**Background**

We supply equipment to machine builders, who fit it into loading cells beside presses, saws and test benches. They need a six-axis industrial robot arm, delivered on its own stand with a vacuum gripper for flat plates. Their own fitters install and service it, and later put other tools on it.

**Goals**

- Payload 6 kg, tool and work together, centred up to 120 mm from the tool face. Reach 1.4 m to the wrist's centre.
- The gripper lifts plates from 200 × 150 mm, up to 1 kg, off tables about 900 mm high.
- Travel: waist at least 300° in all, elbow 160° in all, wrist bend ±110°.
- Speed: at least 120°/s on the first three axes and 300°/s on the last three.
- Repeatability ±0.1 mm.
- Sixteen hours a day. Regreasing must not mean taking the arm apart.
- 200 a year, at a making cost of at most €9,000 without the control cabinet.

**Constraints**

- Tool face to ISO 9409-1-40-4-M6.
- The customer's cabinet has six servo drives for 200 V motors, is fed with 230 V and gives 4,150 W of motor power. Air comes at 0.5 MPa.
- The standing parts fit a 900 mm square of floor. The whole weighs at most 450 kg.
- Indoors, 5 to 40 °C, with dust and drips of coolant.
- ISO 10218-1 applies. The arm must not drop when power fails, and a runaway axis must be held within its range.
- It restarts after a power cut without finding its zeros again.
- The maker is an ordinary machinery firm with turning, milling, sheet cutting, welding, painting and assembly. Its suppliers offer mouldings, forgings, extrusions, castings in several metals, gears, rubber goods and catalogue drives.

---

**What the load asks of each joint**

The worst static case is the arm stretched out level. I estimate the upper arm at 19 kg, the elbow with its drives at 14, the forearm at 6 and the wrist at 4. About the shoulder this gives 9.81 × (19 × 0.30 + 14 × 0.65 + 6 × 1.03 + 4 × 1.25 + 6 × 1.47) = 341 N m. The elbow sees about 109 N m. The bend axis carries 6 kg at 155 + 120 mm, or 16 N m, and 2 N m of its own wrist. Roll sees the same 18 N m when the wrist is bent square. For starting and stopping I double these figures, which puts 120 N on the tool face.

**Dividing 1.4 m of reach**

The shoulder stands 190 mm ahead of the waist, the upper arm is 600 mm long, and the forearm runs 595 mm at an offset of 140. Reach is 190 + 600 + √(595² + 140²) = 1,401 mm. With the shoulder on the waist axis, the upper arm would have to be 190 mm longer, and the shoulder would carry 74 N m more. The offset puts the elbow drive below the roll axis, so that leads can run straight along that axis.

The elbow motor could stand at the shoulder and pull through a parallel bar, which takes weight off the arm. Over 160° of travel that bar comes within 10° of its dead points, where its force rises 1/sin 10° = 5.8 times. So the elbow has its own motor on its axis.

The stand is 680 mm high. With the cups on a 900 mm table, the wrist's centre is then only 49 mm above the shoulder, and nearly the whole reach is usable.

**Gearing without a millimetre of play**

Planetary gears are cheap, but 3 arc minutes of play is 1.2 mm at 1.4 m. I take cycloidal reducers for the first three axes and strain wave units for the wrist.

| Axis | Motor | Ratio | Static need, N m | Rated / peak, N m |
|---|---|---|---|---|
| Waist | 1 kW | 130 | – | 320 / 550 |
| Shoulder | 2 kW | 121 | 341 | 600 / 1,500 |
| Elbow | 750 W | 137 | 109 | 245 / 610 |
| Roll | 200 W | 80 | 18 | 33 / 74 |
| Bend | 100 W | 80 | 18 | 19 / 43 |
| Flange | 100 W | 50 | 6, load 100 mm off axis | 12 / 34 |

Rated torque is motor torque × ratio × efficiency, or the reducer's own limit if that is less: the shoulder's motor would give 6.37 × 121 × 0.8 = 617 N m, but its reducer is rated at 600. The doubled loads stay under every peak. The waist lifts nothing. It turns about 55 kg m² and reaches 140°/s in 2.44 × 55 / 550 = 0.24 s. At 950 N m it would take 0.14 s, but the upper arm's casting forbids that peak. The customer's drive is therefore set to 550, and our instructions give the setting.

Every motor has a brake, which is meant to keep the arm up without power. Their ratings add up to 4,150 W, which is all the cabinet has.

**Leads through turning joints**

Six motors need twelve leads. That many in a loop outside the waist could catch on the cell, so the leads rise through a hollow reducer, in a fixed sleeve of 52 mm bore. The waist motor must therefore stand aside: a 20:80 spur pair puts it 100 mm off the axis. The pair's 0.16 mm of play shrinks to 0.16 / 80 / 32.5 × 1,401 = 0.09 mm at the wrist.

The leads twist over 310 mm. At 15 mm from the axis, 170° lengthens their path by only 3 mm. Hollow reducers cost more, so only waist and roll have them. At shoulder and elbow a conduit loops past the joint and runs through the hollow upper arm. Plug plates under the hood and the elbow's cover let the lengths in the arm be changed alone. The 8 mm vacuum hose does hang outside, in a loop behind the stand. It could catch too, but it is thin and quickly replaced. Torn, though, it drops the plate, and so does any cup's tube torn at the wrist. The cell's guard must therefore stop a thrown plate, and our instructions say so.

**A narrow wrist**

A motor in line with the bend reducer would stand some 80 mm outside the forearm's cover. It lies across the forearm instead, 165 mm behind the axis, and drives by toothed belt. The flange motor sits inside the wrist, straight behind its reducer.

**Iron below, aluminium above**

Foot, drum, turntable and turret are of cast iron; the mass limit allows it, and these parts need stiffness. The links beyond the shoulder load the motors, so they are cast in aluminium A356.

At 200 a year, sand patterns pay and die-casting dies do not. Milling the upper arm from solid would start with a block of 790 × 260 × 143 mm, or 79 kg. Sand casting asks for draft, 3 mm of stock on machined faces, and openings that hold the cores. In the upper arm these openings become the windows through which its reducer screws are reached.

The upper arm hangs on one side of the turret, with the shoulder motor on the other. Twelve M10 at 45 kN hold it by friction: 12 × 45,000 × 0.15 × 0.05 = 4,050 N m, against a peak of 1,500.

The stand is welded from 15.88 mm plate and 457 mm pipe with a 6.35 mm wall. Under 1,500 N m the pipe tilts the arm by 0.03 mm at full reach. A 219 mm pipe of the same wall would give 0.27 mm, and the arm would have to settle at each stop.

Flat covers and motor plates are laser-cut sheet, and shafts, sleeves and flanges are turned. Neither needs tooling of any size.

**Stopping a runaway**

At full speed and load the waist carries ½ × 55 × 2.44² = 164 J. Ten millimetres of rubber, squeezed by half at 21 kN, take only ½ × 21,000 × 0.005 = 53 J. A mild steel pin, 20 mm across, meets a buffer and bends: 1,333 mm³ × 350 MPa × 0.35 rad = 163 J for 20°. The pin is then changed from outside. Shoulder and elbow have rubber buffers on steel cores at both ends of their travel. Roll, bend and flange have no hard stops, only the controller's limits.

**A gripper for plates**

Four 20 mm cups on a 140 × 88 mm pattern cover 160 × 108 mm, inside the smallest plate. I count on 80 N of pull, four times what a 1 kg plate needs at twice its weight. The frame is two acrylic plates on aluminium posts. Metal sleeves and spigots pass through the acrylic, so that the screws don't squeeze it; the cup stems are only lightly tightened.

**Building and servicing**

The waist reducer and motor go into the turntable, the turret over them, and drum and foot below. This unit is bolted to the stand on two dowels, so that an exchanged arm stands in the same place. Shoulder drive, upper arm, elbow, forearm, wrist and gripper follow. The leads go in with their plugs on, and split grommets and glands close round them.

Grease enters the waist at a nipple in the drum's wall, and shoulder and elbow through plugs in the upper arm's windows. A lithium cell keeps the encoders' counts, and is changed from outside. Each axis has zero marks for resetting after repair.

**Check against the brief**

- Payload: met by the drives, except that bend's isn't shown. Its 18 of 19 N m rest on an estimated wrist mass and an efficiency of 0.75; at 0.65 the motor gives only 0.32 × 80 × 0.65 = 17 N m. The wrist must be weighed and the drive's torque measured, and if it falls short, bend needs a ratio of 100, as the cabinet has no power left for a stronger motor; 300°/s then takes 5,000 rpm.
- Reach: met, 1,401 mm.
- Plates and table height: met; the cups' pull at 0.5 MPa of air is to be tested.
- Travel: met, with 340° at the waist, 183° at the elbow and ±130° at the bend. On this stand the shoulder's range ends at 140° forward, as from 141° the arm would at most waist angles meet the top plate or the connector box.
- Speed: met on the first three axes, where 120°/s needs under 2,750 rpm, and on the flange, where 300°/s needs 2,500. On roll and bend, 300°/s needs 4,000 rpm from motors rated at 3,000. To be tested.
- Repeatability: to be tested.
- Sixteen hours a day: to be tested.
- Regreasing: met on the first three axes. The last three are greased for life, and whether that lasts is to be tested.
- Tool face, voltage and power: met, with four M6 on a 40 mm circle, a 50 h8 spigot, a 25 H7 bore and a 6 H7 dowel hole, and with 200 V motors of 4,150 W in all.
- Floor space: met, 774 mm over the sockets, without the cabinet's plugs.
- Mass: to be weighed. Stand and gripper come to 183 kg, which leaves 267 for the arm.
- Temperature, dust and coolant: to be tested.
- Power failure: every axis has a brake; its hold is to be tested.
- Runaway axis: missed on the shoulder, and on roll, bend and flange, which have no stops. They must get them, and roll and flange then turn less than once round, which the brief allows. Each one's blow, and a place for its stop that clears the leads, have still to be worked out. The waist's stop can overload the upper arm, and needs the change given at the end; it and both of the elbow's are to be tested. The shoulder's is the weakest and fails by the sum: with about 33 kg m² from the masses above, it brings ½ × 33 × 2.79² = 128 J at 160°/s, besides what its motor's rotor carries, to 6 mm of rubber, and much of that must go into the parts behind. At 21 kN that rubber takes only ½ × 21,000 × 0.003 = 32 J. The shoulder needs shock absorbers, sized for the whole blow and tested, and the forward one must halt the arm short of 141°, as a runaway heeds no controller. Their stroke and their seats have still to be worked out, and the shoulder's range must then end before the stroke begins. To the elbow's folded stop about 8 kg m² bring ½ × 8 × 2.97² = 35 J at 170°/s, besides the rotor's share. There 6 mm of rubber would fail too, so it has 10 mm, like the back stop: they take 53 J, which leaves 18 for the rotor. Its core stands on a spacer and not in a slot, so the test must also show that its two screws hold. The model below still lacks the shoulder's absorbers and the stops of roll, bend and flange, and can't be released without them.
- ISO 10218-1: the assessment is to be done.
- Restart after a power cut: to be tested.
- Cost: not costed. Sand castings, catalogue drives, laser-cut sheet and only two hollow reducers serve it.

The upper arm's window corners are the weak spot in the structure. If the waist pulled with 950 N m, I estimate ±51 MPa there, against a fatigue limit of about 60. A casting whose break drops the arm needs more margin, so the drive holds the waist to 550 N m: 51 × 550 / 950 = 30 MPa, half the limit, for 0.24 s to full speed instead of 0.14. The corners still need a fatigue test before the first delivery. The waist's stop loads them harder than its drive: 9 to 21 kN at 190 mm are 1,710 to 3,990 N m, which by the same ratio bring 92 to 214 MPa. The upper end is past the yield of A356, so thicker corners or a softer stop must be worked out before release.

design.py (build123d, millimetres) builds the pieces and their assembly, and ends with product, the parts list, where each made piece names the folder of its shop programs. Its other words: bodies: what moves as one, the first standing still; joins: how the copies of a body hold; joints: a tree, each at 0 in the pose drawn; couples: gears, screws, belts and cables; cables: drawn only; order: each copy with the way it comes from, and how far; show: about six seconds of the product at work; stands: false if it is held, hung or bolted down; mounted: what a wall, door or bench holds; yearly: how many are made in a year; spec: the ratings, loads, sizes and flows of such a product; drives: what moves each axis; tools: tool points with their payload; tolerances: datums, sizes and fits that matter, by piece. Part 1 of 6:

FILE: design.py
"""Six-axis industrial arm, 6 kg and 1.4 m, on its pedestal, with a four-cup vacuum gripper.

Each link is drawn in a frame of its own: X along the link, Y across it (the upper arm hangs on the -Y side), Z up.
"""

import math
from functools import cache
from typing import NamedTuple

from build123d import *


# ---------------------------------------------------------------- features that are machined

PITCH = {3: 0.5, 4: 0.7, 5: 0.8, 6: 1, 8: 1.25, 10: 1.5, 16: 2}  # ISO 261, coarse
CLEAR = {3: 3.4, 4: 4.5, 5: 5.5, 6: 6.6, 8: 9, 10: 11, 16: 18}  # ISO 273, medium
HEAD = {3: 5.5, 4: 7, 5: 8.5, 6: 10, 8: 13, 10: 16, 16: 24}  # ISO 4762
BUTTON = {3: (5.7, 1.65), 4: (7.6, 2.2), 5: (9.5, 2.75), 6: (10.5, 3.3), 8: (14, 4.4)}  # ISO 7380: across, high
KEY = {3: 2.5, 4: 3, 5: 4, 6: 5, 8: 6, 10: 8, 16: 14}  # hexagon sockets
WASHER = {3: (3.2, 6, 0.5), 4: (4.3, 9, 0.8), 5: (5.3, 10, 1), 6: (6.4, 12, 1.6), 8: (8.4, 16, 1.6), 10: (10.5, 20, 2), 16: (17, 30, 3)}  # ISO 7089; M3 is DIN 6798
STOCK = 3  # on cast faces that are machined
DRAFT = 1.5
FIT = 0.04  # a pilot is this much under its bore
ROD_D = 11.112  # 7/16 inch bar, left as drawn on spacers, posts and stems
PRESS = 0.02  # interference of dowels, bearing rings and hubs
ACETAL_PRESS = 0.15  # of acetal in aluminium, from which it shrinks away in the cold
RUN = 0.1  # play between the fixed and the turning part of a bought unit
FACE_CORD, FACE_GROOVE = 1.78, (2.381, 1.35)  # O-rings in flat faces, and their grooves: wide, deep


class Holes(NamedTuple):
    """Like holes that go into a face. kind: drill, tap or ream; a spot face rises from the face instead. lead is the chamfer at the mouth."""
    face: Plane
    at: list
    d: float
    depth: float
    kind: str = "drill"
    blind: bool = False
    fine: float = 0
    lead: float = 0

    @property
    def pitch(self):
        return self.fine or PITCH[self.d]

    @property
    def core(self):
        """The drill that goes before a tap or a reamer."""
        if self.kind == "tap":
            return math.ceil(10 * (self.d - self.pitch) - 1e-6) / 10
        return round(self.d - (0.2 if self.d < 13 else 0.5), 1)

    @property
    def drilled(self):
        return self.depth + (2 * self.pitch if self.kind == "tap" else 1)

    def places(self, lift=0.0):
        return [self.face.location * Pos(u, v, lift) for u, v in self.at]


class Seat(NamedTuple):
    """A round recess that rises from its floor; lead is the chamfer at its mouth, and a seat with one is an H7 fit."""
    floor: Plane
    d: float
    height: float
    lead: float = 0


class Flat(NamedTuple):
    """A faced rectangle, and the stock that comes off it; with a corner radius, it is a pocket."""
    face: Plane
    length: float
    width: float
    height: float
    corner: float = 0


class Groove(NamedTuple):
    """For an O-ring of that bore, in a face."""
    face: Plane
    d: float


class Slot(NamedTuple):
    """Round-ended, from the origin of a face along its X; lead is the chamfer at its mouth, and a slot with one is an H7 fit."""
    face: Plane
    length: float
    width: float
    depth: float
    lead: float = 0


class Rim(NamedTuple):
    """A faced ring, between two radii."""
    face: Plane
    inner: float
    outer: float


class Undercut(NamedTuple):
    """What a disc cutter leaves in the wall of a bore; it rises from the bore's floor."""
    floor: Plane
    d: float
    height: float


def top(z, x=0, y=0):
    return Plane((x, y, z), (1, 0, 0), (0, 0, 1))


def under(z, x=0, y=0):
    return Plane((x, y, z), (1, 0, 0), (0, 0, -1))


def near(y, x=0, z=0):
    return Plane((x, y, z), (1, 0, 0), (0, -1, 0))


def far(y, x=0, z=0):
    return Plane((x, y, z), (1, 0, 0), (0, 1, 0))


def front(x, y=0, z=0):
    return Plane((x, y, z), (0, 1, 0), (1, 0, 0))


def rear(x, y=0, z=0):
    return Plane((x, y, z), (0, 1, 0), (-1, 0, 0))


def polar(r, angle):
    return r * math.cos(math.radians(angle)), r * math.sin(math.radians(angle))


def ring(circle, count, start=0.0):
    return [polar(circle / 2, start + 360 * k / count) for k in range(count)]


def grid(length, width, u=0, v=0):
    return [(u + a * length / 2, v + b * width / 2) for a, b in ((1, 1), (-1, 1), (-1, -1), (1, -1))]


def flip(at):
    """The same pattern, as the opposite face has it."""
    return [(u, -v) for u, v in at]


def tapped(face, at, m, depth):
    return Holes(face, at, m, depth, "tap", True)


def clear(face, at, m, depth):
    return Holes(face, at, CLEAR[m], depth)


CENTRE = [(0, 0)]

# Where a second dowel, or a dowel beside a pilot, only clocks a piece, it stands in a slot that points to the first fit, so that the distance between the two is free
PIN_PLAY, PIN_TRAVEL, PIN_CHAMFER = 0.03, 2, 0.5


def pin_slot(face, at, d, depth, toward=(0, 0), lead=PIN_CHAMFER, travel=PIN_TRAVEL):
    turn = math.degrees(math.atan2(toward[1] - at[1], toward[0] - at[0]))
    return Slot(Plane(face.location * Pos(at) * Rot(0, 0, turn) * Pos(-travel / 2, 0)), travel, d + PIN_PLAY, depth, lead)


def hole_and_slot(face, at, d, depth):
    """For the free ends of two dowels."""
    return Holes(face, at[:1], d + PIN_PLAY, depth, "ream", True, lead=PIN_CHAMFER), pin_slot(face, at[1], d, depth, at[0])


# Each axis has a zero mark on both its links: an engraved plate, set on the calibration jig, or a milled notch; a blade drops into a pair of notches.
ZERO_PLATE, ZERO_T, ZERO_AT, ZERO_LINE, NOTCH_W = (26, 8), 0.76, ring(18, 2), 0.3, 3.175


def zero_seat(face, width=12, blind=True):
    """The flat on a rim that takes a zero plate, and its two screw holes."""
    return Flat(face, 60, width, STOCK + 1), Holes(face, ZERO_AT, 3, 6, "tap", blind)


def notch(face, angle, start, end, depth=3):
    """A zero notch that runs out through a rim, between two radii."""
    return Slot(Plane(face.location * Rot(0, 0, angle) * Pos(start, 0)), end - start, NOTCH_W, depth)


# ---------------------------------------------------------------- the skeleton and its pose

PEDESTAL_H = 680
SHOULDER_X, SHOULDER_Z = 190, 475
ARM_L, ELBOW_RISE, FOREARM_L, WRIST_L = 600, 140, 595, 155
ARM_UP, FOREARM_DOWN = 34.5, 28

ON_BASE = Pos(0, 0, PEDESTAL_H) * Rot(0, 0, -90)  # the turret stands at zero and shares this frame
ON_ARM = ON_BASE * Pos(SHOULDER_X, 0, SHOULDER_Z) * Rot(0, -ARM_UP, 0)
ON_FOREARM = ON_ARM * Pos(ARM_L, 0, 0) * Rot(0, ARM_UP + FOREARM_DOWN, 0) * Pos(0, 0, ELBOW_RISE)  # the elbow housing's too
ON_WRIST = ON_FOREARM * Pos(FOREARM_L, 0, 0) * Rot(0, 90 - FOREARM_DOWN, 0)  # the tool's too


# ---------------------------------------------------------------- bought drives, by their catalogue sizes

class Servo(NamedTuple):
    """An AC servo motor. Its flange face is z = 0, its shaft points to +z and its plugs to +y."""
    name: str
    square: float
    corner: float
    flange: float
    length: float
    brake: float
    encoder: float
    pilot: tuple
    shaft: tuple
    key: float
    circle: float
    screw: int
    plug: tuple
    grams: int

    @property
    def holes(self):
        return ring(self.circle, 4, 45)

    def groove(self, face):
        return Groove(face, self.pilot[0] + 4)

    def socket(self, side):
        """The middle of the power plug (side 1) or of the encoder plug (side -1)."""
        wide, high, long = self.plug
        return Vector(side * 0.55 * wide, (self.square + high) / 2, self.encoder - self.length + side * long / 2)


WAIST_MOTOR = Servo("AC servo motor 200 V 1 kW 3.18 Nm with shaft oil seal, 24 V brake, thermal protector and absolute encoder", 80, 104, 8, 172, 38, 30, (70, 3), (19, 35), 6, 90, 6, (20, 16, 24), 3600)
SHOULDER_MOTOR = Servo("AC servo motor 200 V 2 kW 6.37 Nm with shaft oil seal, 24 V brake, thermal protector and absolute encoder", 130, 166, 12, 186, 44, 22, (110, 6), (22, 55), 8, 145, 8, (22, 22, 22), 7800)
ELBOW_MOTOR = Servo("AC servo motor 200 V 750 W 2.39 Nm with shaft oil seal, 24 V brake, thermal protector and absolute encoder", 80, 104, 8, 150, 38, 30, (70, 3), (19, 35), 6, 90, 6, (20, 16, 24), 3100)
ROLL_MOTOR = Servo("AC servo motor 200 V 200 W 0.64 Nm with 24 V brake, thermal protector and absolute encoder", 60, 80, 7, 106, 32, 26, (50, 3), (14, 30), 0, 70, 5, (14, 12, 18), 1300)
WRIST_MOTOR = Servo("AC servo motor 200 V 100 W 0.32 Nm with 24 V brake, thermal protector and absolute encoder", 40, 54, 5, 104, 30, 26, (30, 2.5), (8, 25), 0, 46, 3, (8, 8, 10), 600)
FLANGE_MOTOR = WRIST_MOTOR._replace(name="AC servo motor 200 V 100 W 0.32 Nm with shaft oil seal, 24 V brake, thermal protector and absolute encoder")
MOTOR_SEAL = (FLANGE_MOTOR.shaft[0], 18, 5)  # in the flange motor's pilot, with its lip toward the reducer's grease
SHAFT_FLAT = 0.5  # depth of the flat on shafts without a key
SHAFT_END = tapped(top(FLANGE_MOTOR.shaft[1]), CENTRE, 3, 7.5)
KEY_PROUD = 2.5  # DIN 6885


class Cycloidal(NamedTuple):
    """A two-stage cycloidal reducer. Its case flange seats on z = 0, and its carrier faces +z. Pairs are (across, long)."""
    name: str
    flange: tuple
    body: tuple
    pilot: tuple
    carrier: tuple
    bore: float
    case_holes: list
    case_screw: int
    carrier_holes: list
    carrier_screw: int
    pin: list
    grease_ways: tuple  # through the carrier: places, across
    mouth: float  # the recess in the carrier's face that feeds them
    grams: int


WAIST_MOTOR_ANGLE = 167
WAIST_GEAR = Cycloidal("hollow cycloidal reducer size 50C, ratio 32.5", (222, 22), (180, 50), (176, 12), (150, 56), 66,
                       flip(ring(200, 8, WAIST_MOTOR_ANGLE + 22.5)), 10, ring(118, 8), 10, ring(118, 1, 67.5), (ring(100, 1, 247.5), 5), 0, 14600)
SHOULDER_GEAR = Cycloidal("cycloidal reducer size 60N, ratio 121", (183, 22), (150, 40), (150, 20), (130, 48), 24,
                          ring(167, 12, 15), 8, ring(100, 12, 15), 10, ring(100, 1), (ring(56, 3), 12), 74, 8900)
ELBOW_GEAR = Cycloidal("cycloidal reducer size 25N, ratio 137", (133, 20), (108, 34), (108, 20), (92, 42), 20,
                       ring(121, 12, 15), 6, ring(68, 8), 8, ring(68, 1, 22.5), (ring(33, 3), 8), 44, 3800)
CARRIER_PIN, WAVE_PIN = (8, 20), (4, 10)  # a dowel clocks each link on its reducer's output; half of it is pressed into a cycloidal reducer's carrier, or, at the wrist, into the link
MAIN_BEARING = (5, 4, 9)  # into the carrier, into the case, wide
RING_CORD, RING_GROOVE, RING_AT = 2, (1.5, 2.7), 6  # O-ring on each case's pilot


class StrainWave(NamedTuple):
    """A strain wave unit. The back of its flange is z = 0, and its output faces +z. Pairs are (across, to z)."""
    name: str
    flange: tuple
    body: tuple
    output: tuple
    hub: float
    cup: float
    shaft: tuple  # across, out of the back, bore
    case_holes: list
    output_holes: list
    pin: list
    grams: int


ROLL_GEAR = StrainWave("hollow strain wave reducer size 20, ratio 80", (90, 24), (72, 25), (70, 38), 54, 52, (30, 50, 21), ring(81, 8, 22.5), ring(60, 8), ring(60, 1, 22.5), 1380)
BEND_GEAR = StrainWave("strain wave reducer size 17 with input shaft, ratio 80", (79, 8), (63, 32), (48, 35), 46, 44, (8, 17.5, 0), ring(71, 6, 30), ring(34, 6), ring(34, 1, 30), 700)
FLANGE_GEAR = StrainWave("strain wave reducer size 17, ratio 50", (79, 8), (63, 32), (48, 35), 46, 44, (18, 0, 8), ring(71, 6, 30), ring(17, 4, 45), ring(34, 1), 680)
WAVE_SCREW, WAVE_THREAD = 4, 11.5


def pin_hole(face, at, pin, fit=0):
    """For half of a dowel."""
    return Holes(face, at, pin[0] - fit, pin[1] / 2 + 0.5, "ream", True)


def clocking_slot(face, at, pin):
    """For a dowel's free half, in the link that the reducer's pilot centres."""
    return pin_slot(face, *at, pin[0], pin[1] / 2 + 0.5, travel=PIN_TRAVEL / 2)


# ---------------------------------------------------------------- the harness

class Lead(NamedTuple):
    """A motor's power lead (side 1) or encoder lead (side -1): its diameter, and its place in the bundles through waist, conduit and roll axis."""
    axis: str
    side: int
    d: float
    waist: tuple
    conduit: tuple = ()
    roll: tuple = ()


LEADS = [Lead("Waist", 1, 8, (-1, 4)), Lead("Waist", -1, 6, (-8, 7)), Lead("Shoulder", 1, 8, (7, 7)), Lead("Shoulder", -1, 6, (0, 11)),
         Lead("Elbow", 1, 8, (3, -9), (0, 7)), Lead("Elbow", -1, 6, (-4, -10), (8, 3)), Lead("Roll", 1, 6, (9, -5), (-8, 3)), Lead("Roll", -1, 5, (-10, -5), (8, -4)),
         Lead("Bend", 1, 5, (3, -2), (0, -2), (-3, -3)), Lead("Bend", -1, 4, (-4, -3), (3, -9), (-3, 3)),
         Lead("Flange", 1, 5, (10, 1), (-8, -4), (3, -3)), Lead("Flange", -1, 4, (-10, 1), (-3, -9), (3, 3))]
ARM_LEADS, WRIST_LEADS = [lead for lead in LEADS if lead.conduit], [lead for lead in LEADS if lead.roll]
HARNESS_D, BASE_SPREAD = 28, 1.3  # the twelve leads in the turret's clip; in the base they lie this much further apart

# The leads that flex have a keyed, latching coupling at each end, which snaps into a plate. Sizes are wide and high; a power coupling takes three phases, earth, brake and thermal protector
COUPLINGS = {"Elbow coupling": ((12, 22), "8 poles at 5.08 pitch, 600 V 15 A"), "Power coupling": ((10, 18), "8 poles at 4.2 pitch, 600 V 9 A"),
             "Encoder coupling": ((8, 10), "6 poles at 3 pitch, 250 V 5 A")}
COUPLING_BACK, COUPLING_MOUTH, COUPLING_FRONT, COUPLING_PLAY, PLUG_PLATE_T = 14, 12, 22, 0.3, 1.9


def coupling_of(lead):
    return "Encoder coupling" if lead.side < 0 else "Elbow coupling" if lead.axis == "Elbow" else "Power coupling"


# ---------------------------------------------------------------- pedestal (its own frame stands on the floor)

PLATE_T, PLATE_EDGE = 15.88, 0.5  # both plates' cut edges are ground to a chamfer
TOP_PLATE, TOP_CORNER = 680, 62
FLOOR_PLATE, FLOOR_CORNER, ANCHOR_SQUARE, ANCHOR_D = 760, 70, 600, 22
FLOOR_HOLES_AT = grid(ANCHOR_SQUARE, ANCHOR_SQUARE) + CENTRE  # the middle hole vents the column
FLOOR_MOUTHS = [Holes(face, FLOOR_HOLES_AT, ANCHOR_D, 1, lead=PLATE_EDGE) for face in (top(PLATE_T), under(0))]
COLUMN_D, COLUMN_WALL, COLUMN_L = 457.2, 6.35, PEDESTAL_H - 2 * PLATE_T  # 18 inch pipe
GUSSET_T, GUSSET_W, GUSSET_H, GUSSET_TOE, GUSSET_NOSE = 12.7, 105, 260, 195, 15
BOLT_SQUARE, LUG_PINS, BASE_DOWEL = 390, grid(336, 444), (8, 30)
EJECTOR, EJECTOR_PORT, EJECTOR_AT = (80, 26, 52), (52, 38), (-235, -285)
TOP_BOLTS = Holes(top(PLATE_T), grid(BOLT_SQUARE, BOLT_SQUARE), 16, PLATE_T, "tap")
TOP_DOWELS = Holes(top(PLATE_T), LUG_PINS[::2], BASE_DOWEL[0] - PRESS, PLATE_T, "ream")  # a robot that is exchanged stands where the last one stood
TOP_EJECTOR = tapped(under(0, *EJECTOR_AT), ring(56, 2), 4, 10)
TOP_CLIP = tapped(under(0), [(-315, 90)], 3, 8)  # holds the hose's loop

# ---------------------------------------------------------------- base

BASE_R = 245
FOOT_UNDER, FOOT_FLOOR, FOOT_RIM, FOOT_SEAT, FOOT_OPEN_R, IRON_WALL = 4, 12, 44, 46, 190, 6
LUG_R, LUG_OUT, LUG_H, LUG_PAD_R = 62, 250, 24, 19
DRUM_BOSSES = ring(416, 8, 22.5)
DRUM_DOWELS_AT, DRUM_SCREWS_AT = DRUM_BOSSES[::4], [p for k, p in enumerate(DRUM_BOSSES) if k % 4]
BOSS_W, BOSS_PAD_R = 25, 11
RIM_GASKET, RIM_GASKET_T = (472, 488), 6  # foam rings under the foot and between foot and drum, squeezed by a third
FOOT_CLAMPS = Holes(top(FOOT_FLOOR), ring(430, 4), 9, FOOT_FLOOR - FOOT_UNDER)  # they hold it on the mill
# One dowel stands in a round hole and the other in a slot that points to it, so that the pitch of the two is free
PIN_FIT, PIN_LEAD, PIN_DEPTH = BASE_DOWEL[0] + PIN_PLAY, 1.5, LUG_H - FOOT_UNDER
FOOT_PIN_HOLE = Holes(under(FOOT_UNDER, *LUG_PINS[2]), CENTRE, PIN_FIT, PIN_DEPTH, "ream", lead=PIN_LEAD)
FOOT_PIN_SLOT = pin_slot(under(FOOT_UNDER), flip(LUG_PINS)[0], BASE_DOWEL[0], PIN_DEPTH, lead=PIN_LEAD)
FOOT_SPARE_HOLES = Holes(top(LUG_H), LUG_PINS[1::2], BASE_DOWEL[0], PIN_DEPTH)
FOOT_BOLTS = clear(top(LUG_H - 3), grid(BOLT_SQUARE, BOLT_SQUARE), 16, LUG_H)
FOOT_BOLT_SEATS = Holes(FOOT_BOLTS.face, FOOT_BOLTS.at, 31, 4, "spot")
FOOT_SCREWS = clear(top(FOOT_SEAT), DRUM_SCREWS_AT, 10, 22)
FOOT_SCREW_SEATS = Holes(under(FOOT_SEAT - 20), flip(DRUM_SCREWS_AT), 17.5, 25, "spot")
FOOT_DOWELS = Holes(top(FOOT_SEAT), DRUM_DOWELS_AT, 8 - PRESS, 13, "ream", True)

DRUM_LOW, DRUM_TOP, DECK_Z, DECK_T = 48, 210, 116, 7
DECK_HUB_R, DECK_HUB_UNDER, DECK_SEAT, DECK_RIB_H, DECK_RING_R = 84, 104, 125, 32, 73
BOX_X, BOX_W, BOX_LOW, BOX_TOP = -365, 280, 52, 170  # connector box
BOX_OPENING, BOX_Z, BOX_PASSAGE = (236, 78), 111, (110, 42)
# The waist's stop: a mild steel pin in the turntable meets a thick buffer on the deck. An overrun at full speed and load, 165 J, bends the pin by about 20 degrees
# at 9 to 21 kN, and the pin is then changed from outside. The buffer's boss runs into the wall, and two ribs under the deck tie it to the next bosses
STOP_R, STOP_BOSS, STOP_SEAT, STOP_UNDER = 190, (56, 50), 125, 98
STOP_RIBS, STOP_RIB_T, STOP_RIB_H = (186, 212), 10, 40  # their distances from the axis
BUFFER, BUFFER_PITCH, BUFFER_GRIP, BUFFER_M = (58, 34, 36), 24, 20, 10
THICK_BUFFER = (BUFFER[0], 42, BUFFER[2])  # with 10 of rubber on each flank, for the waist and both of the elbow's stops
BUFFER_AT = ring(BUFFER_PITCH, 2)
BUFFER_CORE, BUFFER_FOOT, BUFFER_SPACER_T = (48, 22.225, 31.75), 6, 12.7  # flat bar inside the rubber, bare at its foot
SLOT_W, SLOT_DEPTH = 22.3, 5  # at waist, shoulder and back stop the core stands in a slot, whose shoulders take the blow
BUFFER_SCREWS = clear(top(BUFFER_GRIP), BUFFER_AT, BUFFER_M, BUFFER_GRIP)
BUFFER_SCREW_SEATS = Holes(top(BUFFER_GRIP), BUFFER_AT, HEAD[BUFFER_M] + 1, BUFFER_CORE[2] - BUFFER_GRIP, "spot")
SPACER_SCREWS = clear(top(BUFFER_SPACER_T), BUFFER_AT, BUFFER_M, BUFFER_SPACER_T)

SLEEVE_D, SLEEVE_BORE, SLEEVE_FLANGE, SLEEVE_L = 60, 52, (72, 4), 120
SLEEVE_COLLAR, SLEEVE_RING_Z = (WAIST_GEAR.bore - FIT, 14), 9  # its O-ring seals the carrier's bore
SLEEVE_RING = WAIST_GEAR.bore - 2 * RING_GROOVE[0]
CARRIER_Z = DECK_SEAT - 3
DRUM_CLAMPS = Holes(top(DECK_Z + DECK_T / 2), ring(400, 4, 45), 10, DECK_T, "tap")  # they hold it on the mill, and are plugged
DRUM_DRAIN = Holes(far(BASE_R + 1, 0, DECK_Z + DECK_T), CENTRE, 6, 14)  # what gets past the turntable's lip leaves here
DRUM_SEATS = [Seat(top(DECK_SEAT), 2 * DECK_HUB_R + 4, STOCK + 1), Seat(top(CARRIER_Z), WAIST_GEAR.carrier[0], 3, 0.8),
              Seat(top(CARRIER_Z - SLEEVE_FLANGE[1]), SLEEVE_FLANGE[0], SLEEVE_FLANGE[1], 0.5), Seat(top(DECK_HUB_UNDER - 3), SLEEVE_BORE + 4, 18)]
DRUM_RIM = Rim(top(DRUM_TOP), BASE_R - IRON_WALL - 4, BASE_R + 4)  # faced, like the turntable's over it, for the running gap
DRUM_STOP = tapped(Plane((0, -STOP_R, STOP_SEAT), (0, 1, 0), (0, 0, 1)), BUFFER_AT, BUFFER_M, 17)
DRUM_STOP_FLAT = Flat(DRUM_STOP.face.offset(SLOT_DEPTH), STOP_BOSS[0] + 2, STOP_BOSS[1] + 2, STOCK + 1)
DRUM_STOP_SLOT = Flat(DRUM_STOP.face, STOP_BOSS[0] + 2, SLOT_W, SLOT_DEPTH + 1)
DRUM_PIN = clocking_slot(top(CARRIER_Z), flip(WAIST_GEAR.pin), CARRIER_PIN)
# Grease goes from a nipple in the far wall through a tube to the bottom of the reducer, and leaves at the top, beside the turret
DRUM_NIPPLE = Holes(far(BASE_R + 1, 0, 75), CENTRE, 8, 8, "tap")
DRUM_INLET = tapped(under(DECK_HUB_UNDER), WAIST_GEAR.grease_ways[0], 8, 9)
DRUM_INLET_SEAT = Holes(DRUM_INLET.face, DRUM_INLET.at, 18, 3, "spot")
DRUM_INLET_WAY = Holes(DRUM_INLET.face, DRUM_INLET.at, 4, CARRIER_Z - DECK_HUB_UNDER)
DRUM_GROOVE = Groove(top(CARRIER_Z, *flip(DRUM_INLET.at)[0]), 7)
ZERO_R = BASE_R - 1.4
DRUM_ZERO = zero_seat(front(ZERO_R, 0, DRUM_TOP - 5), blind=False)
DRUM_CARRIER = clear(top(CARRIER_Z), flip(WAIST_GEAR.carrier_holes), 10, 20)
DRUM_CARRIER_SEATS = Holes(under(DECK_HUB_UNDER), WAIST_GEAR.carrier_holes, 18, 3, "spot")
DRUM_SCREWS = tapped(under(FOOT_SEAT), flip(DRUM_SCREWS_AT), 10, 19)
DRUM_DOWELS = hole_and_slot(under(FOOT_SEAT), flip(DRUM_DOWELS_AT), 8, 13)
PANEL_SCREWS_AT = grid(254, 96) + ring(96, 2, 90)
DRUM_PANEL = Holes(rear(BOX_X, 0, BOX_Z), PANEL_SCREWS_AT, 4, 9, "tap")
DRUM_EARTH = tapped(rear(-BASE_R - 1, -85, 135), CENTRE, 4, 8)  # on a boss inside the box

SHEET_T, GASKET_T, GASKET_GAP = 3.04, 1, 0.85  # gaskets are squeezed by 15%
FOAM_T, FOAM_GAP = 3, 2  # on faces that stay as cast; squeezed by a third
PANEL, PANEL_T, PANEL_FRAME = (270, 110), 4.76, rear(BOX_X - FOAM_GAP, 0, BOX_Z)


class Socket(NamedTuple):
    """A MIL-DTL-5015 box socket: its place, its thread, its rear barrel, its square flange, and the pitch and size of its screws."""
    at: tuple
    thread: float
    barrel: float
    flange: float
    pitch: float
    screw: int


SOCKETS = [Socket((-56, 0), 63.5, 60.3, 69.9, 55.6, 4), Socket((14, 8), 38.1, 34.9, 44.5, 34.9, 3)]  # shells 40 and 24
SOCKET_OUT, SOCKET_IN, SOCKET_T = 22, 16, 3.2
BOARD, BOARD_T, BOARD_AT, BOARD_PITCH, STANDOFF_L = (40, 68), 1.6, (59, 0), (32, 60), 10
BOARD_CORNER, BOARD_HOLE = 2, 3.2
BOARD_CELL, BOARD_IN, BOARD_OUT = (11, 21), (-11, 21), (0, -21)  # the plugs for the cell, for the cabinet's sense line and for the six encoders
# The encoders' cell lies in a holder with a screw cap, and is changed from outside
CELL, HOLDER_AT, HOLDER_D, HOLDER_FLANGE, HOLDER_NUT = (14.3, 50.3), (100, 0), 22, (28, 3), (27, 4)  # IEC R6; the nut is across flats and high
CELL_SUNK, HOLDER_FLOOR, HOLDER_TAGS, CELL_CAP = 47, 3, ring(9, 2, 90), (24, 14)  # the cell's end stands out of the holder, for the fingers
HOLDER_THREAD, CELL_CAP_THREAD = Holes(top(0), CENTRE, HOLDER_D, 12, fine=1), Holes(top(HOLDER_FLANGE[1]), CENTRE, 18, 7, fine=1)
PANEL_SOCKET_SCREWS = [Holes(top(PANEL_T), grid(s.pitch, s.pitch, *s.at), s.screw, PANEL_T, "tap") for s in SOCKETS]
PANEL_EARTH = Holes(under(0), [(-110, 28)], 4, PANEL_T, "tap")
PANEL_STANDOFFS = Holes(top(PANEL_T), grid(*BOARD_PITCH, *BOARD_AT), 4.2, PANEL_T, "ream")  # self-clinching

# ---------------------------------------------------------------- turntable and waist gears

TABLE_LOW, TABLE_WEB, TABLE_TOP, TURRET_Z = 212, 220, 228.5, 230
HUB_R, HUB_Z, CHAMBER_TOP = 116, CARRIER_Z + WAIST_GEAR.carrier[1], 218
MODULE, WHEEL_TEETH, PINION_TEETH, BACKLASH = 2, 80, 20, 0.08
WAIST_MOTOR_AT = polar(MODULE * (WHEEL_TEETH + PINION_TEETH) / 2, WAIST_MOTOR_ANGLE)
WHEEL_BEARING = (SLEEVE_D, 78, 10)  # 61812-2RS: the centre gear's second bearing, in the wheel and on the sleeve
GEAR_RELIEF = (73.5, 1.5)  # in the centre gear's spigot, so that its shoulder touches that bearing's outer ring only: across, deep
WHEEL_Z, WHEEL_W, WHEEL_BORE, PINION_Z, PINION_W = 196, 18, WHEEL_BEARING[1] - PRESS, 195, 22
WHEEL_SCREWS_AT, CENTRE_GEAR_D = ring(94, 6), 104
WHEEL_SCREWS = clear(top(WHEEL_W), WHEEL_SCREWS_AT, 5, WHEEL_W)
WHEEL_SCREW_SEATS = Holes(top(WHEEL_W - 5.5), WHEEL_SCREWS_AT, 9.5, 6, "spot")
TABLE_LIP = (229, 234, 204)  # it hangs inside the drum's rim: inner and outer radius, lower edge
TABLE_RIM = Rim(under(TABLE_LOW), TABLE_LIP[1] + 1, BASE_R + 4)
STOP_PIN_D, STOP_PIN_TIP, STOP_SHANK, STOP_FLANGE = 20, 136, 40, (68, 6)  # the thin end bends
PIN_AT, PIN_BOSS_R, PIN_BOSS_LOW, PIN_BOSS_SPREAD = (0, STOP_R), 43, 185, 15  # beside the turret's far wall; the boss widens into the hub
STOP_PIN_SCREWS = clear(top(STOP_FLANGE[1]), ring(56, 2), 6, STOP_FLANGE[1])
WAIST_SEAL = (SLEEVE_D, 75, 8)  # DIN 3760
TURRET_REAR, TURRET_TOE, TURRET_NEAR, TURRET_FAR = -214, 194, -86, 95
TURRET_Y, TURRET_W, TURRET_LIP = (TURRET_NEAR + TURRET_FAR) / 2, TURRET_FAR - TURRET_NEAR, 18
TURRET_SCREWS_AT = [p for length in (360, 268) for p in grid(length, TURRET_W - 34, -11, TURRET_Y)]
TURRET_DOWELS_AT = grid(314, TURRET_W - 34, -11, TURRET_Y)[::2]
TABLE_CLAMPS = Holes(top(TABLE_TOP), [(0, -160), (100, 145), (-100, 145)], 8, TABLE_TOP - TABLE_WEB, "tap")  # they hold it on the mill
TABLE_FLAT = Flat(top(TURRET_Z, (TURRET_REAR + TURRET_TOE) / 2, TURRET_Y), TURRET_TOE - TURRET_REAR + 4, TURRET_W + 4, STOCK + 1)
TABLE_TOP_SEATS = [Seat(top(CHAMBER_TOP + WAIST_SEAL[2] - 1), SLEEVE_D + 4, TURRET_Z - CHAMBER_TOP - WAIST_SEAL[2] + 1),
                   Seat(top(TURRET_Z - 4, *WAIST_MOTOR_AT), WAIST_MOTOR.pilot[0], 4, 0.5), Seat(top(PINION_Z - 3, *WAIST_MOTOR_AT), 50, 35),
                   Seat(top(PIN_BOSS_LOW - 1, *PIN_AT), STOP_SHANK, TURRET_Z - PIN_BOSS_LOW + 1, 0.8)]
TABLE_LOW_SEATS = [Seat(under(HUB_Z), 2 * HUB_R + 4, STOCK + 1), Seat(under(CHAMBER_TOP), WAIST_GEAR.pilot[0], CHAMBER_TOP - HUB_Z, 1),
                   Seat(under(CHAMBER_TOP + WAIST_SEAL[2]), WAIST_SEAL[1], WAIST_SEAL[2], 0.8)]  # the seal lies flush with the chamber's roof
TABLE_MOTOR = Holes(top(TURRET_Z, *WAIST_MOTOR_AT), WAIST_MOTOR.holes, 6, 14, "tap", True)
TABLE_GROOVE = WAIST_MOTOR.groove(TABLE_MOTOR.face)
# Air and old grease leave the chamber along its roof, through an undercut in the wall, and rise to a plug beside the turret's far wall
TABLE_VENT, TABLE_OUTLET = Undercut(under(CHAMBER_TOP, 0, 78), 63, 6), Holes(top(TABLE_TOP), [(0, 105)], 8, TABLE_TOP - CHAMBER_TOP, "tap")
TABLE_ZERO = zero_seat(front(ZERO_R, 0, TABLE_LOW + 5))
TABLE_CASE = tapped(under(HUB_Z), WAIST_GEAR.case_holes, 10, 21)
TABLE_SCREWS = clear(top(TURRET_Z), TURRET_SCREWS_AT, 10, 19)
TABLE_SCREW_SEATS = Holes(under(TURRET_Z - 16), flip(TURRET_SCREWS_AT), 18, 3, "spot")
TABLE_DOWELS = Holes(top(TURRET_Z), TURRET_DOWELS_AT, 8 - PRESS, 13, "ream", True)
TABLE_PIN_FLAT = Flat(top(TURRET_Z, *PIN_AT), 2 * PIN_BOSS_R, 2 * PIN_BOSS_R, STOCK + 1)
TABLE_PIN_SCREWS = tapped(TABLE_PIN_FLAT.face, STOP_PIN_SCREWS.at, 6, 12)

# ---------------------------------------------------------------- turret

BARREL_R, HOOD_EAVE, HOOD_RIDGE, TURRET_EDGE = 114, 398, 570, 10
HOOD_RUN = HOOD_RIDGE - HOOD_EAVE  # the hood slopes at 45 degrees
HOOD = Plane((TURRET_REAR + HOOD_RUN / 2, TURRET_Y, HOOD_EAVE + HOOD_RUN / 2), (1, 0, 1), (-1, 0, 1))
HOOD_OPENING, HOOD_COVER, HOOD_SCREWS_AT = (204, 116, 10), (238, 156), grid(222, 136) + grid(74, 136)  # over all four screws of the waist motor
SHOULDER_SEAT, SHOULDER_MOTOR_Y, SKIRT_R = -48, 50, 98
SHOULDER_NEAR, SHOULDER_FAR = near(SHOULDER_SEAT, SHOULDER_X, SHOULDER_Z), far(SHOULDER_MOTOR_Y, SHOULDER_X, SHOULDER_Z)
TURRET_BUFFERS = [near(TURRET_NEAR + SLOT_DEPTH, x, z).location * Rot(0, 0, turn) for x, z, turn in ((190, 302, 116), (22, 293, 72))]
TURRET_STOP_SLOTS = [Flat(Plane(place), BUFFER[0], SLOT_W, SLOT_DEPTH + 1, 5) for place in TURRET_BUFFERS]
TURRET_FITTING_AT, TURRET_GLANDS_AT = (-128, 275), [(44, 300), (100, 300)]
TURRET_FLATS = [Flat(under(TURRET_Z, (TURRET_REAR + TURRET_TOE) / 2, TURRET_Y), TURRET_TOE - TURRET_REAR + 4, TURRET_W + 4, STOCK + 1),
                Flat(HOOD, 1.5 * HOOD_RUN, TURRET_W + 4, STOCK + 2)]
TURRET_NEAR_SEATS = [Seat(SHOULDER_NEAR, SHOULDER_GEAR.flange[0] + 7, STOCK + 1), Seat(SHOULDER_NEAR.offset(-31), SHOULDER_GEAR.pilot[0], 31, 1)]
TURRET_FAR_SEATS = [Seat(SHOULDER_FAR, SHOULDER_MOTOR.corner + 8, STOCK + 1), Seat(SHOULDER_FAR.offset(-21), SHOULDER_MOTOR.pilot[0], 21, 0.8)]
TURRET_CLAMPS_AT = [(132, 268), (-16, 272)]
TURRET_NEAR_CLAMPS = Holes(near(TURRET_NEAR), TURRET_CLAMPS_AT, 8, 13, "tap")  # for the mill's fixture, and for transport brackets
TURRET_FAR_CLAMPS = Holes(far(TURRET_FAR), flip(TURRET_CLAMPS_AT), 8, 13, "tap")
TURRET_CASE = tapped(SHOULDER_NEAR, SHOULDER_GEAR.case_holes, 8, 16)
TURRET_MOTOR = tapped(SHOULDER_FAR, SHOULDER_MOTOR.holes, 8, 15)
TURRET_GROOVE = SHOULDER_MOTOR.groove(SHOULDER_FAR)
TURRET_STOPS = [Holes(Plane(place), BUFFER_AT, BUFFER_M, 18, "tap") for place in TURRET_BUFFERS]
TURRET_FITTING = Holes(near(TURRET_NEAR), [TURRET_FITTING_AT], 32, 13, "tap", fine=1.5)
TURRET_GLANDS = Holes(far(TURRET_FAR), flip(TURRET_GLANDS_AT), 32, IRON_WALL + 1, "tap", fine=1.5)
TURRET_SCREWS = Holes(under(TURRET_Z), flip(TURRET_SCREWS_AT), 10, TURRET_LIP + 1, "tap")
TURRET_DOWELS = hole_and_slot(under(TURRET_Z), flip(TURRET_DOWELS_AT), 8, 13)
TURRET_HOOD = Holes(HOOD, HOOD_SCREWS_AT, 5, 12, "tap")
TURRET_PLUGS = Holes(SHOULDER_FAR, ring(152, 2, 90), 8, 21, "tap")  # grease outlets; the inlet is in the upper arm
TURRET_ZERO = zero_seat(Plane((SHOULDER_X + BARREL_R - 2.5, TURRET_NEAR + 13, SHOULDER_Z), (0, 0, 1), (1, 0, 0)), 20)
# A web across the turret carries the harness's clip and, on two pillars, a plate that faces the hood's opening, with the arm's power couplings over its encoder couplings
WEB_X, WEB_T, WEB_LOW, WEB_TOP = HARNESS_D / 2 + 3, 8, 412, 545
HOOD_PLUG_PLATE, HOOD_PLUG_PITCH, HOOD_PLUG_ROWS, PILLARS_AT, PILLAR = (96, 72), 24, {1: -12, -1: 20}, [(-24, -30), (24, -30)], (7, 60)  # a pillar is across flats and long
HOOD_PLUGS_AT = {lead: (HOOD_PLUG_PITCH * (k // 2 - 1.5), HOOD_PLUG_ROWS[lead.side]) for k, lead in enumerate(ARM_LEADS)}
TURRET_PILLARS = Holes(rear(WEB_X, -4, 504), PILLARS_AT, 4, WEB_T, "tap")
PILLAR_STUD, PILLAR_THREAD = Holes(top(0), CENTRE, 4, WEB_T), Holes(top(PILLAR[1]), CENTRE, 4, 10, "tap")
TURRET_CLIP = Holes(rear(WEB_X, 0, 425), [(HARNESS_D / 2 + 5, 0)], 3, WEB_T, "tap")

# ---------------------------------------------------------------- upper arm

ARM_HUB_R, ARM_TIP_R, ARM_BACK_R, ARM_BELLY_R = 102, 86, 830, 690
ARM_PAD_Y, ARM_INNER, ARM_OUTER, ARM_WALL, ARM_EDGE = -92, -94, -200, 8, 7
ARM_FACE_Y = SHOULDER_SEAT - SHOULDER_GEAR.carrier[1]  # both reducers' carriers bear here


class ArmEnd(NamedTuple):
    """A joint of the upper arm: the way its slant falls, the crease's distance from the axis, the slant, the window, the floor and its radius."""
    x: float
    way: float
    crease: float
    slant: float
    window: float
    floor: float
    floor_r: float
    pad_r: float
    gear: Cycloidal


# The windows' thick floors run into the side walls
ARM_ENDS = [ArmEnd(0, 201.5, 99, 21, 132, -116, 112, 84, SHOULDER_GEAR), ArmEnd(ARM_L, -20, 49, 32, 100, -112, 96, 62, ELBOW_GEAR)]
CORNER_PAD_T, CORNER_PAD_R, CORNER_PAD_RAMP = 16, 16, 4  # the wall is doubled behind the windows' corners, and runs out at 1 in 4
WINDOW_FILLET = 4  # between a window's floor and its cheeks
ARM_CLAMPS_AT, ARM_BRACKET_AT = [(183, 77), (ARM_L + 61, -43)], (480, 33)  # the mill's fixture holds it by the first two
ARM_CLAMPS = [Holes(near(ARM_OUTER), [ARM_CLAMPS_AT[0], ARM_BRACKET_AT], 6, ARM_WALL + 1, "tap"), Holes(far(ARM_INNER), flip(ARM_CLAMPS_AT[:1]), 6, ARM_WALL + 1, "tap"),
              Holes(far(ARM_INNER), flip(ARM_CLAMPS_AT[1:]), 6, ARM_INNER - ARM_ENDS[1].floor + 2, "tap")]
ARM_BUFFER = far(ARM_INNER, 452, -19)  # the folded elbow housing meets it
ARM_STOP = Holes(ARM_BUFFER, BUFFER_AT, BUFFER_M, 20, "tap")
# The housing's tail meets a thick buffer when the elbow overruns backward, with 46 J at most. Its boss spreads at the root, and the wall under both buffers is thickened from side to side
BACK_BOSS, BACK_BOSS_FLARE, STOP_WALL_X, STOP_WALL_T, STOP_WALL_RAMP = (52, 44, 32), (12, 18), 425, 20, 30  # the boss up to its slot's floor; its flare's width and height
ARM_BACK_STOP = tapped(Plane(far(ARM_INNER + BACK_BOSS[2], 491, 52).location * Rot(0, 0, 37)), BUFFER_AT, BUFFER_M, 22)
ARM_BACK_FLAT = Flat(ARM_BACK_STOP.face.offset(SLOT_DEPTH), BACK_BOSS[0] + 2, BACK_BOSS[1] + 2, STOCK + 1)
ARM_BACK_SLOT = Flat(ARM_BACK_STOP.face, BACK_BOSS[0] + 2, SLOT_W, SLOT_DEPTH + 1)
CONDUIT_Y = -146
ARM_CONDUIT = clear(far(ARM_INNER), flip([(200, 40), (380, 50)]), 6, ARM_WALL)  # for the conduit's two clamps
ARM_ZERO = zero_seat(under(0.5 - ARM_HUB_R, 0, ARM_INNER - 5))
ARM_NOTCH = notch(far(ARM_INNER, ARM_L), -60, ARM_TIP_R - 8, ARM_TIP_R + 4)  # the elbow's zero has the forearm square to the arm
ARM_SEATS = [seat for e in ARM_ENDS for seat in (Seat(far(ARM_PAD_Y, e.x), 2 * e.pad_r + 4, STOCK + 1), Seat(far(ARM_FACE_Y, e.x), e.gear.carrier[0], ARM_PAD_Y - ARM_FACE_Y, 0.8))]
ARM_SCREWS = [clear(far(ARM_FACE_Y, e.x), flip(e.gear.carrier_holes), e.gear.carrier_screw, ARM_FACE_Y - e.floor + 2) for e in ARM_ENDS]
ARM_SCREW_SEATS = [Holes(near(e.floor, e.x), e.gear.carrier_holes, WASHER[e.gear.carrier_screw][1] + 2, 3, "spot") for e in ARM_ENDS]
ARM_PINS = [clocking_slot(far(ARM_FACE_Y, e.x), flip(e.gear.pin), CARRIER_PIN) for e in ARM_ENDS]
ARM_GROOVES = [Groove(far(ARM_FACE_Y, e.x), e.gear.mouth + 4) for e in ARM_ENDS]
ARM_INLETS = [Holes(far(ARM_FACE_Y, e.x), CENTRE, 8, ARM_FACE_Y - e.floor + 2, "tap") for e in ARM_ENDS]  # grease goes in here, through the reducer, and out by the motor

# ---------------------------------------------------------------- elbow housing, nose and roll drive

ALU_WALL = 6
ELBOW_R, ELBOW_SKIRT_R, ELBOW_SKIRT_Y, ELBOW_END_Y = 84, 75, -89, 57.5
ELBOW_SEAT, ELBOW_MOTOR_Y = ARM_FACE_Y + ELBOW_GEAR.carrier[1], 59
ELBOW_NEAR, ELBOW_FAR = near(ELBOW_SEAT, 0, -ELBOW_RISE), far(ELBOW_MOTOR_Y, 0, -ELBOW_RISE)
BOX_HALF, BOX_ROOF, BOX_FLOOR, BOX_SHOULDER, BOX_FOOT = 64, 55, -116, 30, 9
BOX_START, NOSE_X, NOSE_T, NECK_R, NECK_END = 74, 234, 14, 54, 286
TAIL, TAIL_HALF = [(-5, 47), (-82, -41), (-48, -88), (104, -104), (104, 58)], 50
PAD_AT, PAD_L, PAD_R, PAD_Y = (157, 10), 42, 41, -76
LID, LID_X, LID_Z, LID_OPENING = (108, 108), 143, 60, (84, 76)
LID_SCREWS_AT = grid(94, 92)
# A web across the box carries the grommet on the roll axis and, over it, a plate with the wrist's four couplings, which are reached through the cover's opening
LEAD_BORE, LEAD_WEB_X, LEAD_WEB_LOW, LEAD_WEB_TOP = 16, 94, -15, 23
LID_PLUG_PLATE, LID_PLUG_PITCH, LID_PLUG_ROW = (86, 38), 22, 6
LID_PLUGS_AT = {lead: (LID_PLUG_PITCH * (k - 1.5), LID_PLUG_ROW) for k, lead in enumerate(WRIST_LEADS[:2] + WRIST_LEADS[:1:-1])}
NOSE_SCREWS_AT = [(s * y, z) for y, z in ((48, 37), (54, -36), (54, -105)) for s in (1, -1)]
NOSE_DOWELS_AT = [(54, -50), (-54, -50)]
ELBOW_FITTING_AT, ELBOW_GLANDS_AT, ELBOW_CLAMPS_AT = (140, 16), [(124, -24), (180, -24)], [(194, 14), (10, -20)]
ELBOW_BRACKET_AT = (59, 34)  # a plugged thread high on the tail's near side
ELBOW_FLATS = [Flat(front(NOSE_X, 0, (BOX_ROOF + BOX_FLOOR) / 2), 2 * BOX_HALF + 4, BOX_ROOF - BOX_FLOOR + 4, STOCK + 1),
               Flat(top(LID_Z, LID_X), LID[0] + 6, LID[1] + 4, STOCK + 2)]
ELBOW_NEAR_SEATS = [Seat(ELBOW_NEAR, ELBOW_GEAR.flange[0] + 7, STOCK + 1), Seat(ELBOW_NEAR.offset(-25), ELBOW_GEAR.pilot[0], 25, 1)]
ELBOW_FAR_SEATS = [Seat(ELBOW_FAR, ELBOW_MOTOR.corner + 12, STOCK + 1), Seat(ELBOW_FAR.offset(-21), ELBOW_MOTOR.pilot[0], 21, 0.8)]
ELBOW_CLAMPS = [Holes(near(PAD_Y), ELBOW_CLAMPS_AT[:1], 6, ALU_WALL + 2, "tap"), Holes(far(BOX_HALF), flip(ELBOW_CLAMPS_AT[:1]), 6, ALU_WALL + 1, "tap"),  # for the user's brackets too
                Holes(near(-TAIL_HALF), ELBOW_CLAMPS_AT[1:], 6, ALU_WALL + 1, "tap"), Holes(far(TAIL_HALF), flip(ELBOW_CLAMPS_AT[1:]), 6, ALU_WALL + 1, "tap"),
                Holes(near(-TAIL_HALF), [ELBOW_BRACKET_AT], 6, ALU_WALL + 1, "tap")]
ELBOW_CASE = tapped(ELBOW_NEAR, ELBOW_GEAR.case_holes, 6, 12)
ELBOW_MOTOR_HOLES = tapped(ELBOW_FAR, ELBOW_MOTOR.holes, 6, 13.5)
ELBOW_GROOVE = ELBOW_MOTOR.groove(ELBOW_FAR)
ELBOW_FITTING = Holes(near(PAD_Y), [ELBOW_FITTING_AT], 32, ALU_WALL + 2, "tap", fine=1.5)
ELBOW_GLANDS = Holes(far(BOX_HALF), flip(ELBOW_GLANDS_AT), 32, ALU_WALL + 1, "tap", fine=1.5)
ELBOW_NOSE = tapped(front(NOSE_X), NOSE_SCREWS_AT, 6, 13)
ELBOW_DOWELS = Holes(front(NOSE_X), NOSE_DOWELS_AT, 6 - PRESS, 9, "ream", True)
ELBOW_LID = Holes(top(LID_Z, LID_X), LID_SCREWS_AT, 4, ALU_WALL + 1, "tap")
ELBOW_PLUGS = Holes(ELBOW_FAR, ring(94, 2, 90), 8, 21, "tap")  # grease outlets
ELBOW_PLUG_PLATE = Holes(front(LEAD_WEB_X, 0, 30), [(-22, -13), (22, -13)], 4, ALU_WALL, "tap")
ELBOW_GROMMET = Holes(front(LEAD_WEB_X), CENTRE, LEAD_BORE, ALU_WALL)
ELBOW_NOTCH = notch(near(ELBOW_SKIRT_Y, 0, -ELBOW_RISE), 150, ELBOW_SKIRT_R - 3, ELBOW_R + 3)

ROLL_X = NECK_END - ROLL_GEAR.flange[1]
BELT_PITCH, BELT_W, BELT_T, PITCH_LINE = 5, 9, 1.5, 0.57  # HTD 5M
GROOVE_D, GROOVE_DEPTH, PULLEY_L, PULLEY_FLANGE, PULLEY_RIM = 3.175, 2.16, 12.5, 1.5, 2.5

ROLL_TEETH, ROLL_BELT_TEETH, BEND_TEETH, BEND_BELT_TEETH = 28, 55, 18, 84
ROLL_MOTOR_Z = -BELT_PITCH * (ROLL_BELT_TEETH - ROLL_TEETH) / 2
SPACER_D, SPACER_L, ROLL_PLATE, ROLL_PLATE_T, SLOT_TRAVEL = ROD_D, 32, (88, 60), 4.76, 3
ROLL_MOTOR_X, ROLL_PULLEY_X = NOSE_X - SPACER_L - ROLL_PLATE_T, 213
SPACERS_AT = grid(72, 28, 0, -8)
SPACER_ENDS = [tapped(face, CENTRE, 5, 11) for face in (top(SPACER_L), under(0))]
ROLL_PLATE_SPACERS = clear(top(ROLL_PLATE_T), SPACERS_AT, 5, ROLL_PLATE_T)
ROLL_PLATE_MOTOR = Holes(top(ROLL_PLATE_T), ROLL_MOTOR.holes, 5, ROLL_PLATE_T, "tap")
NOSE_FLAT = Flat(rear(NOSE_X, 0, (BOX_ROOF + BOX_FLOOR) / 2), 2 * BOX_HALF + 4, BOX_ROOF - BOX_FLOOR + 4, STOCK + 1)
NOSE_SEATS = [Seat(front(NECK_END), 2 * NECK_R + 4, STOCK + 1), Seat(front(ROLL_X), ROLL_GEAR.flange[0], ROLL_GEAR.flange[1], 0.8)]
NOSE_CASE = tapped(front(ROLL_X), ROLL_GEAR.case_holes, WAVE_SCREW, 12.5)
NOSE_SCREWS = clear(rear(NOSE_X), flip(NOSE_SCREWS_AT), 6, NOSE_T)
NOSE_SCREW_SEATS = Holes(front(NOSE_X + NOSE_T - 4), NOSE_SCREWS_AT, 11, 7, "spot")
NOSE_DOWELS = hole_and_slot(rear(NOSE_X), flip(NOSE_DOWELS_AT), 6, 8)
# The roll motor slides on four screws that go in from outside, so that its belt is tensioned on the finished arm
NOSE_SLOTS = [Slot(Plane((NOSE_X, y, ROLL_MOTOR_Z + z - SLOT_TRAVEL / 2), (0, 0, 1), (-1, 0, 0)), SLOT_TRAVEL, 5.556, NOSE_T) for y, z in SPACERS_AT]
NOSE_SLOT_SEATS = Holes(front(NOSE_X + NOSE_T - 4, 0, ROLL_MOTOR_Z), SPACERS_AT, WASHER[5][1] + SLOT_TRAVEL + 1, 7, "spot")
NOSE_NOTCH = notch(front(NECK_END), 0, NECK_R - 4, NECK_R + 3)
ROLL_SLEEVE_D, ROLL_SLEEVE_FLANGE, ROLL_SLEEVE_L, ROLL_SLEEVE_NOSE = 20, (50, 3), 97, 47

# ---------------------------------------------------------------- forearm and bend drive

FOREARM_START, FORK_ROOT, FORK_HALF, SIDE_Y, SIDE_R, SIDE_X = 288, 487, 50, 70, 49, 390
# x, half width, half height, fullness of the section (2 is round)
FOREARM_ROWS = [(264, 54, 54, 2), (288, 54, 54, 2), (312, 54, 54, 2), (336, 54, 53, 2.1), (360, 55, 51, 2.6), (384, 56, 49, 3.3),
                (408, 57, 47, 3.9), (432, 57, 47, 4), (456, 57, 47, 4), (480, 57, 47, 4), (504, 57, 47, 4)]
POCKET_R, POCKET_Y, SIDE_BORE, FORK_WALL, FORK_OPENING = 40, 58, BEND_GEAR.body[0], 8, 70
ROLL_FACE, ROLL_FLANGE_T, ROLL_BORE = ROLL_X + ROLL_GEAR.output[1], 10, 44
BEND_MOTOR_X = FOREARM_L - BELT_PITCH * (BEND_BELT_TEETH - BEND_TEETH) / 2
BEND_PLATE, BEND_PLATE_AT, BEND_PULLEY_Y = (90, 62), grid(74, 44), -71
BEND_PLATE_MOTOR = Holes(top(SHEET_T), WRIST_MOTOR.holes, 3, SHEET_T, "tap")
SIDE_MID, SIDE_L, RIM_R = (SIDE_X + FOREARM_L) / 2, FOREARM_L - SIDE_X, 44.3
COVER_SCREWS_AT = ring(SIDE_L + 2 * RIM_R, 2) + grid(130, 2 * RIM_R)
SIDES = [near(-SIDE_Y, SIDE_MID), far(SIDE_Y, SIDE_MID)]
FOREARM_FLATS = [Flat(side, SIDE_L + 2 * SIDE_R + 4, 2 * SIDE_R + 4, STOCK + 1) for side in SIDES]
FOREARM_BORES = [[Seat(face(y * (FORK_HALF - 1), x), SIDE_BORE, POCKET_Y - FORK_HALF + 1, lead) for x, lead in bores]
                 for face, y, bores in ((near, -1, ((FOREARM_L, 0.5), (BEND_MOTOR_X, 0))), (far, 1, ((FOREARM_L, 0.5),)))]
PLUG_WINDOW_X = 392  # the far window is cast, and runs from the bend motor back to this centre, so that a hand reaches the motor's plugs
FOREARM_CASES = [Holes(face(y * POCKET_Y, FOREARM_L), BEND_GEAR.case_holes, WAVE_SCREW, POCKET_Y - FORK_HALF, "tap") for face, y in ((near, -1), (far, 1))]
FOREARM_COVERS = [tapped(side, COVER_SCREWS_AT, 3, 8) for side in SIDES]
FOREARM_PLATE = Holes(near(-POCKET_Y, BEND_MOTOR_X), BEND_PLATE_AT, 4, 12, "tap")
FOREARM_SEATS = [Seat(rear(FOREARM_START), 2 * NECK_R + 4, STOCK + 1), Seat(rear(FOREARM_START + 5), ROLL_GEAR.flange[0] + 2, 5),
                 Seat(rear(ROLL_FACE), ROLL_GEAR.output[0], ROLL_FACE - FOREARM_START - 5, 0.8),
                 Seat(rear(ROLL_FACE + ROLL_SLEEVE_FLANGE[1]), ROLL_SLEEVE_FLANGE[0], ROLL_SLEEVE_FLANGE[1], 0.3),
                 Seat(rear(ROLL_FACE + ROLL_FLANGE_T + 4), ROLL_BORE, ROLL_FLANGE_T + 1)]
FOREARM_BACK_FACE = Seat(front(ROLL_FACE + ROLL_FLANGE_T), 71, STOCK + 1)
FOREARM_SCREWS = clear(rear(ROLL_FACE), flip(ROLL_GEAR.output_holes), WAVE_SCREW, ROLL_FLANGE_T + STOCK)
FOREARM_PIN = pin_hole(rear(ROLL_FACE), flip(ROLL_GEAR.pin), WAVE_PIN, PRESS)
FOREARM_NOTCHES = [notch(rear(FOREARM_START), 0, NECK_R - 4, NECK_R + 3), notch(top(SIDE_R, FOREARM_L), 90, FORK_HALF - 2, FORK_HALF + 5, 2)]  # roll and bend
LOOP_D, FOREARM_LOOP = 10, Holes(far(POCKET_Y, 515, -20), CENTRE, 3, POCKET_Y - FORK_HALF, "tap")  # a clip holds the flange motor's leads before their loop
FORK_PLATE, FORK_PLATE_T, FORK_SCREWS_AT = (92, 80), 1.9, grid(70, 54)
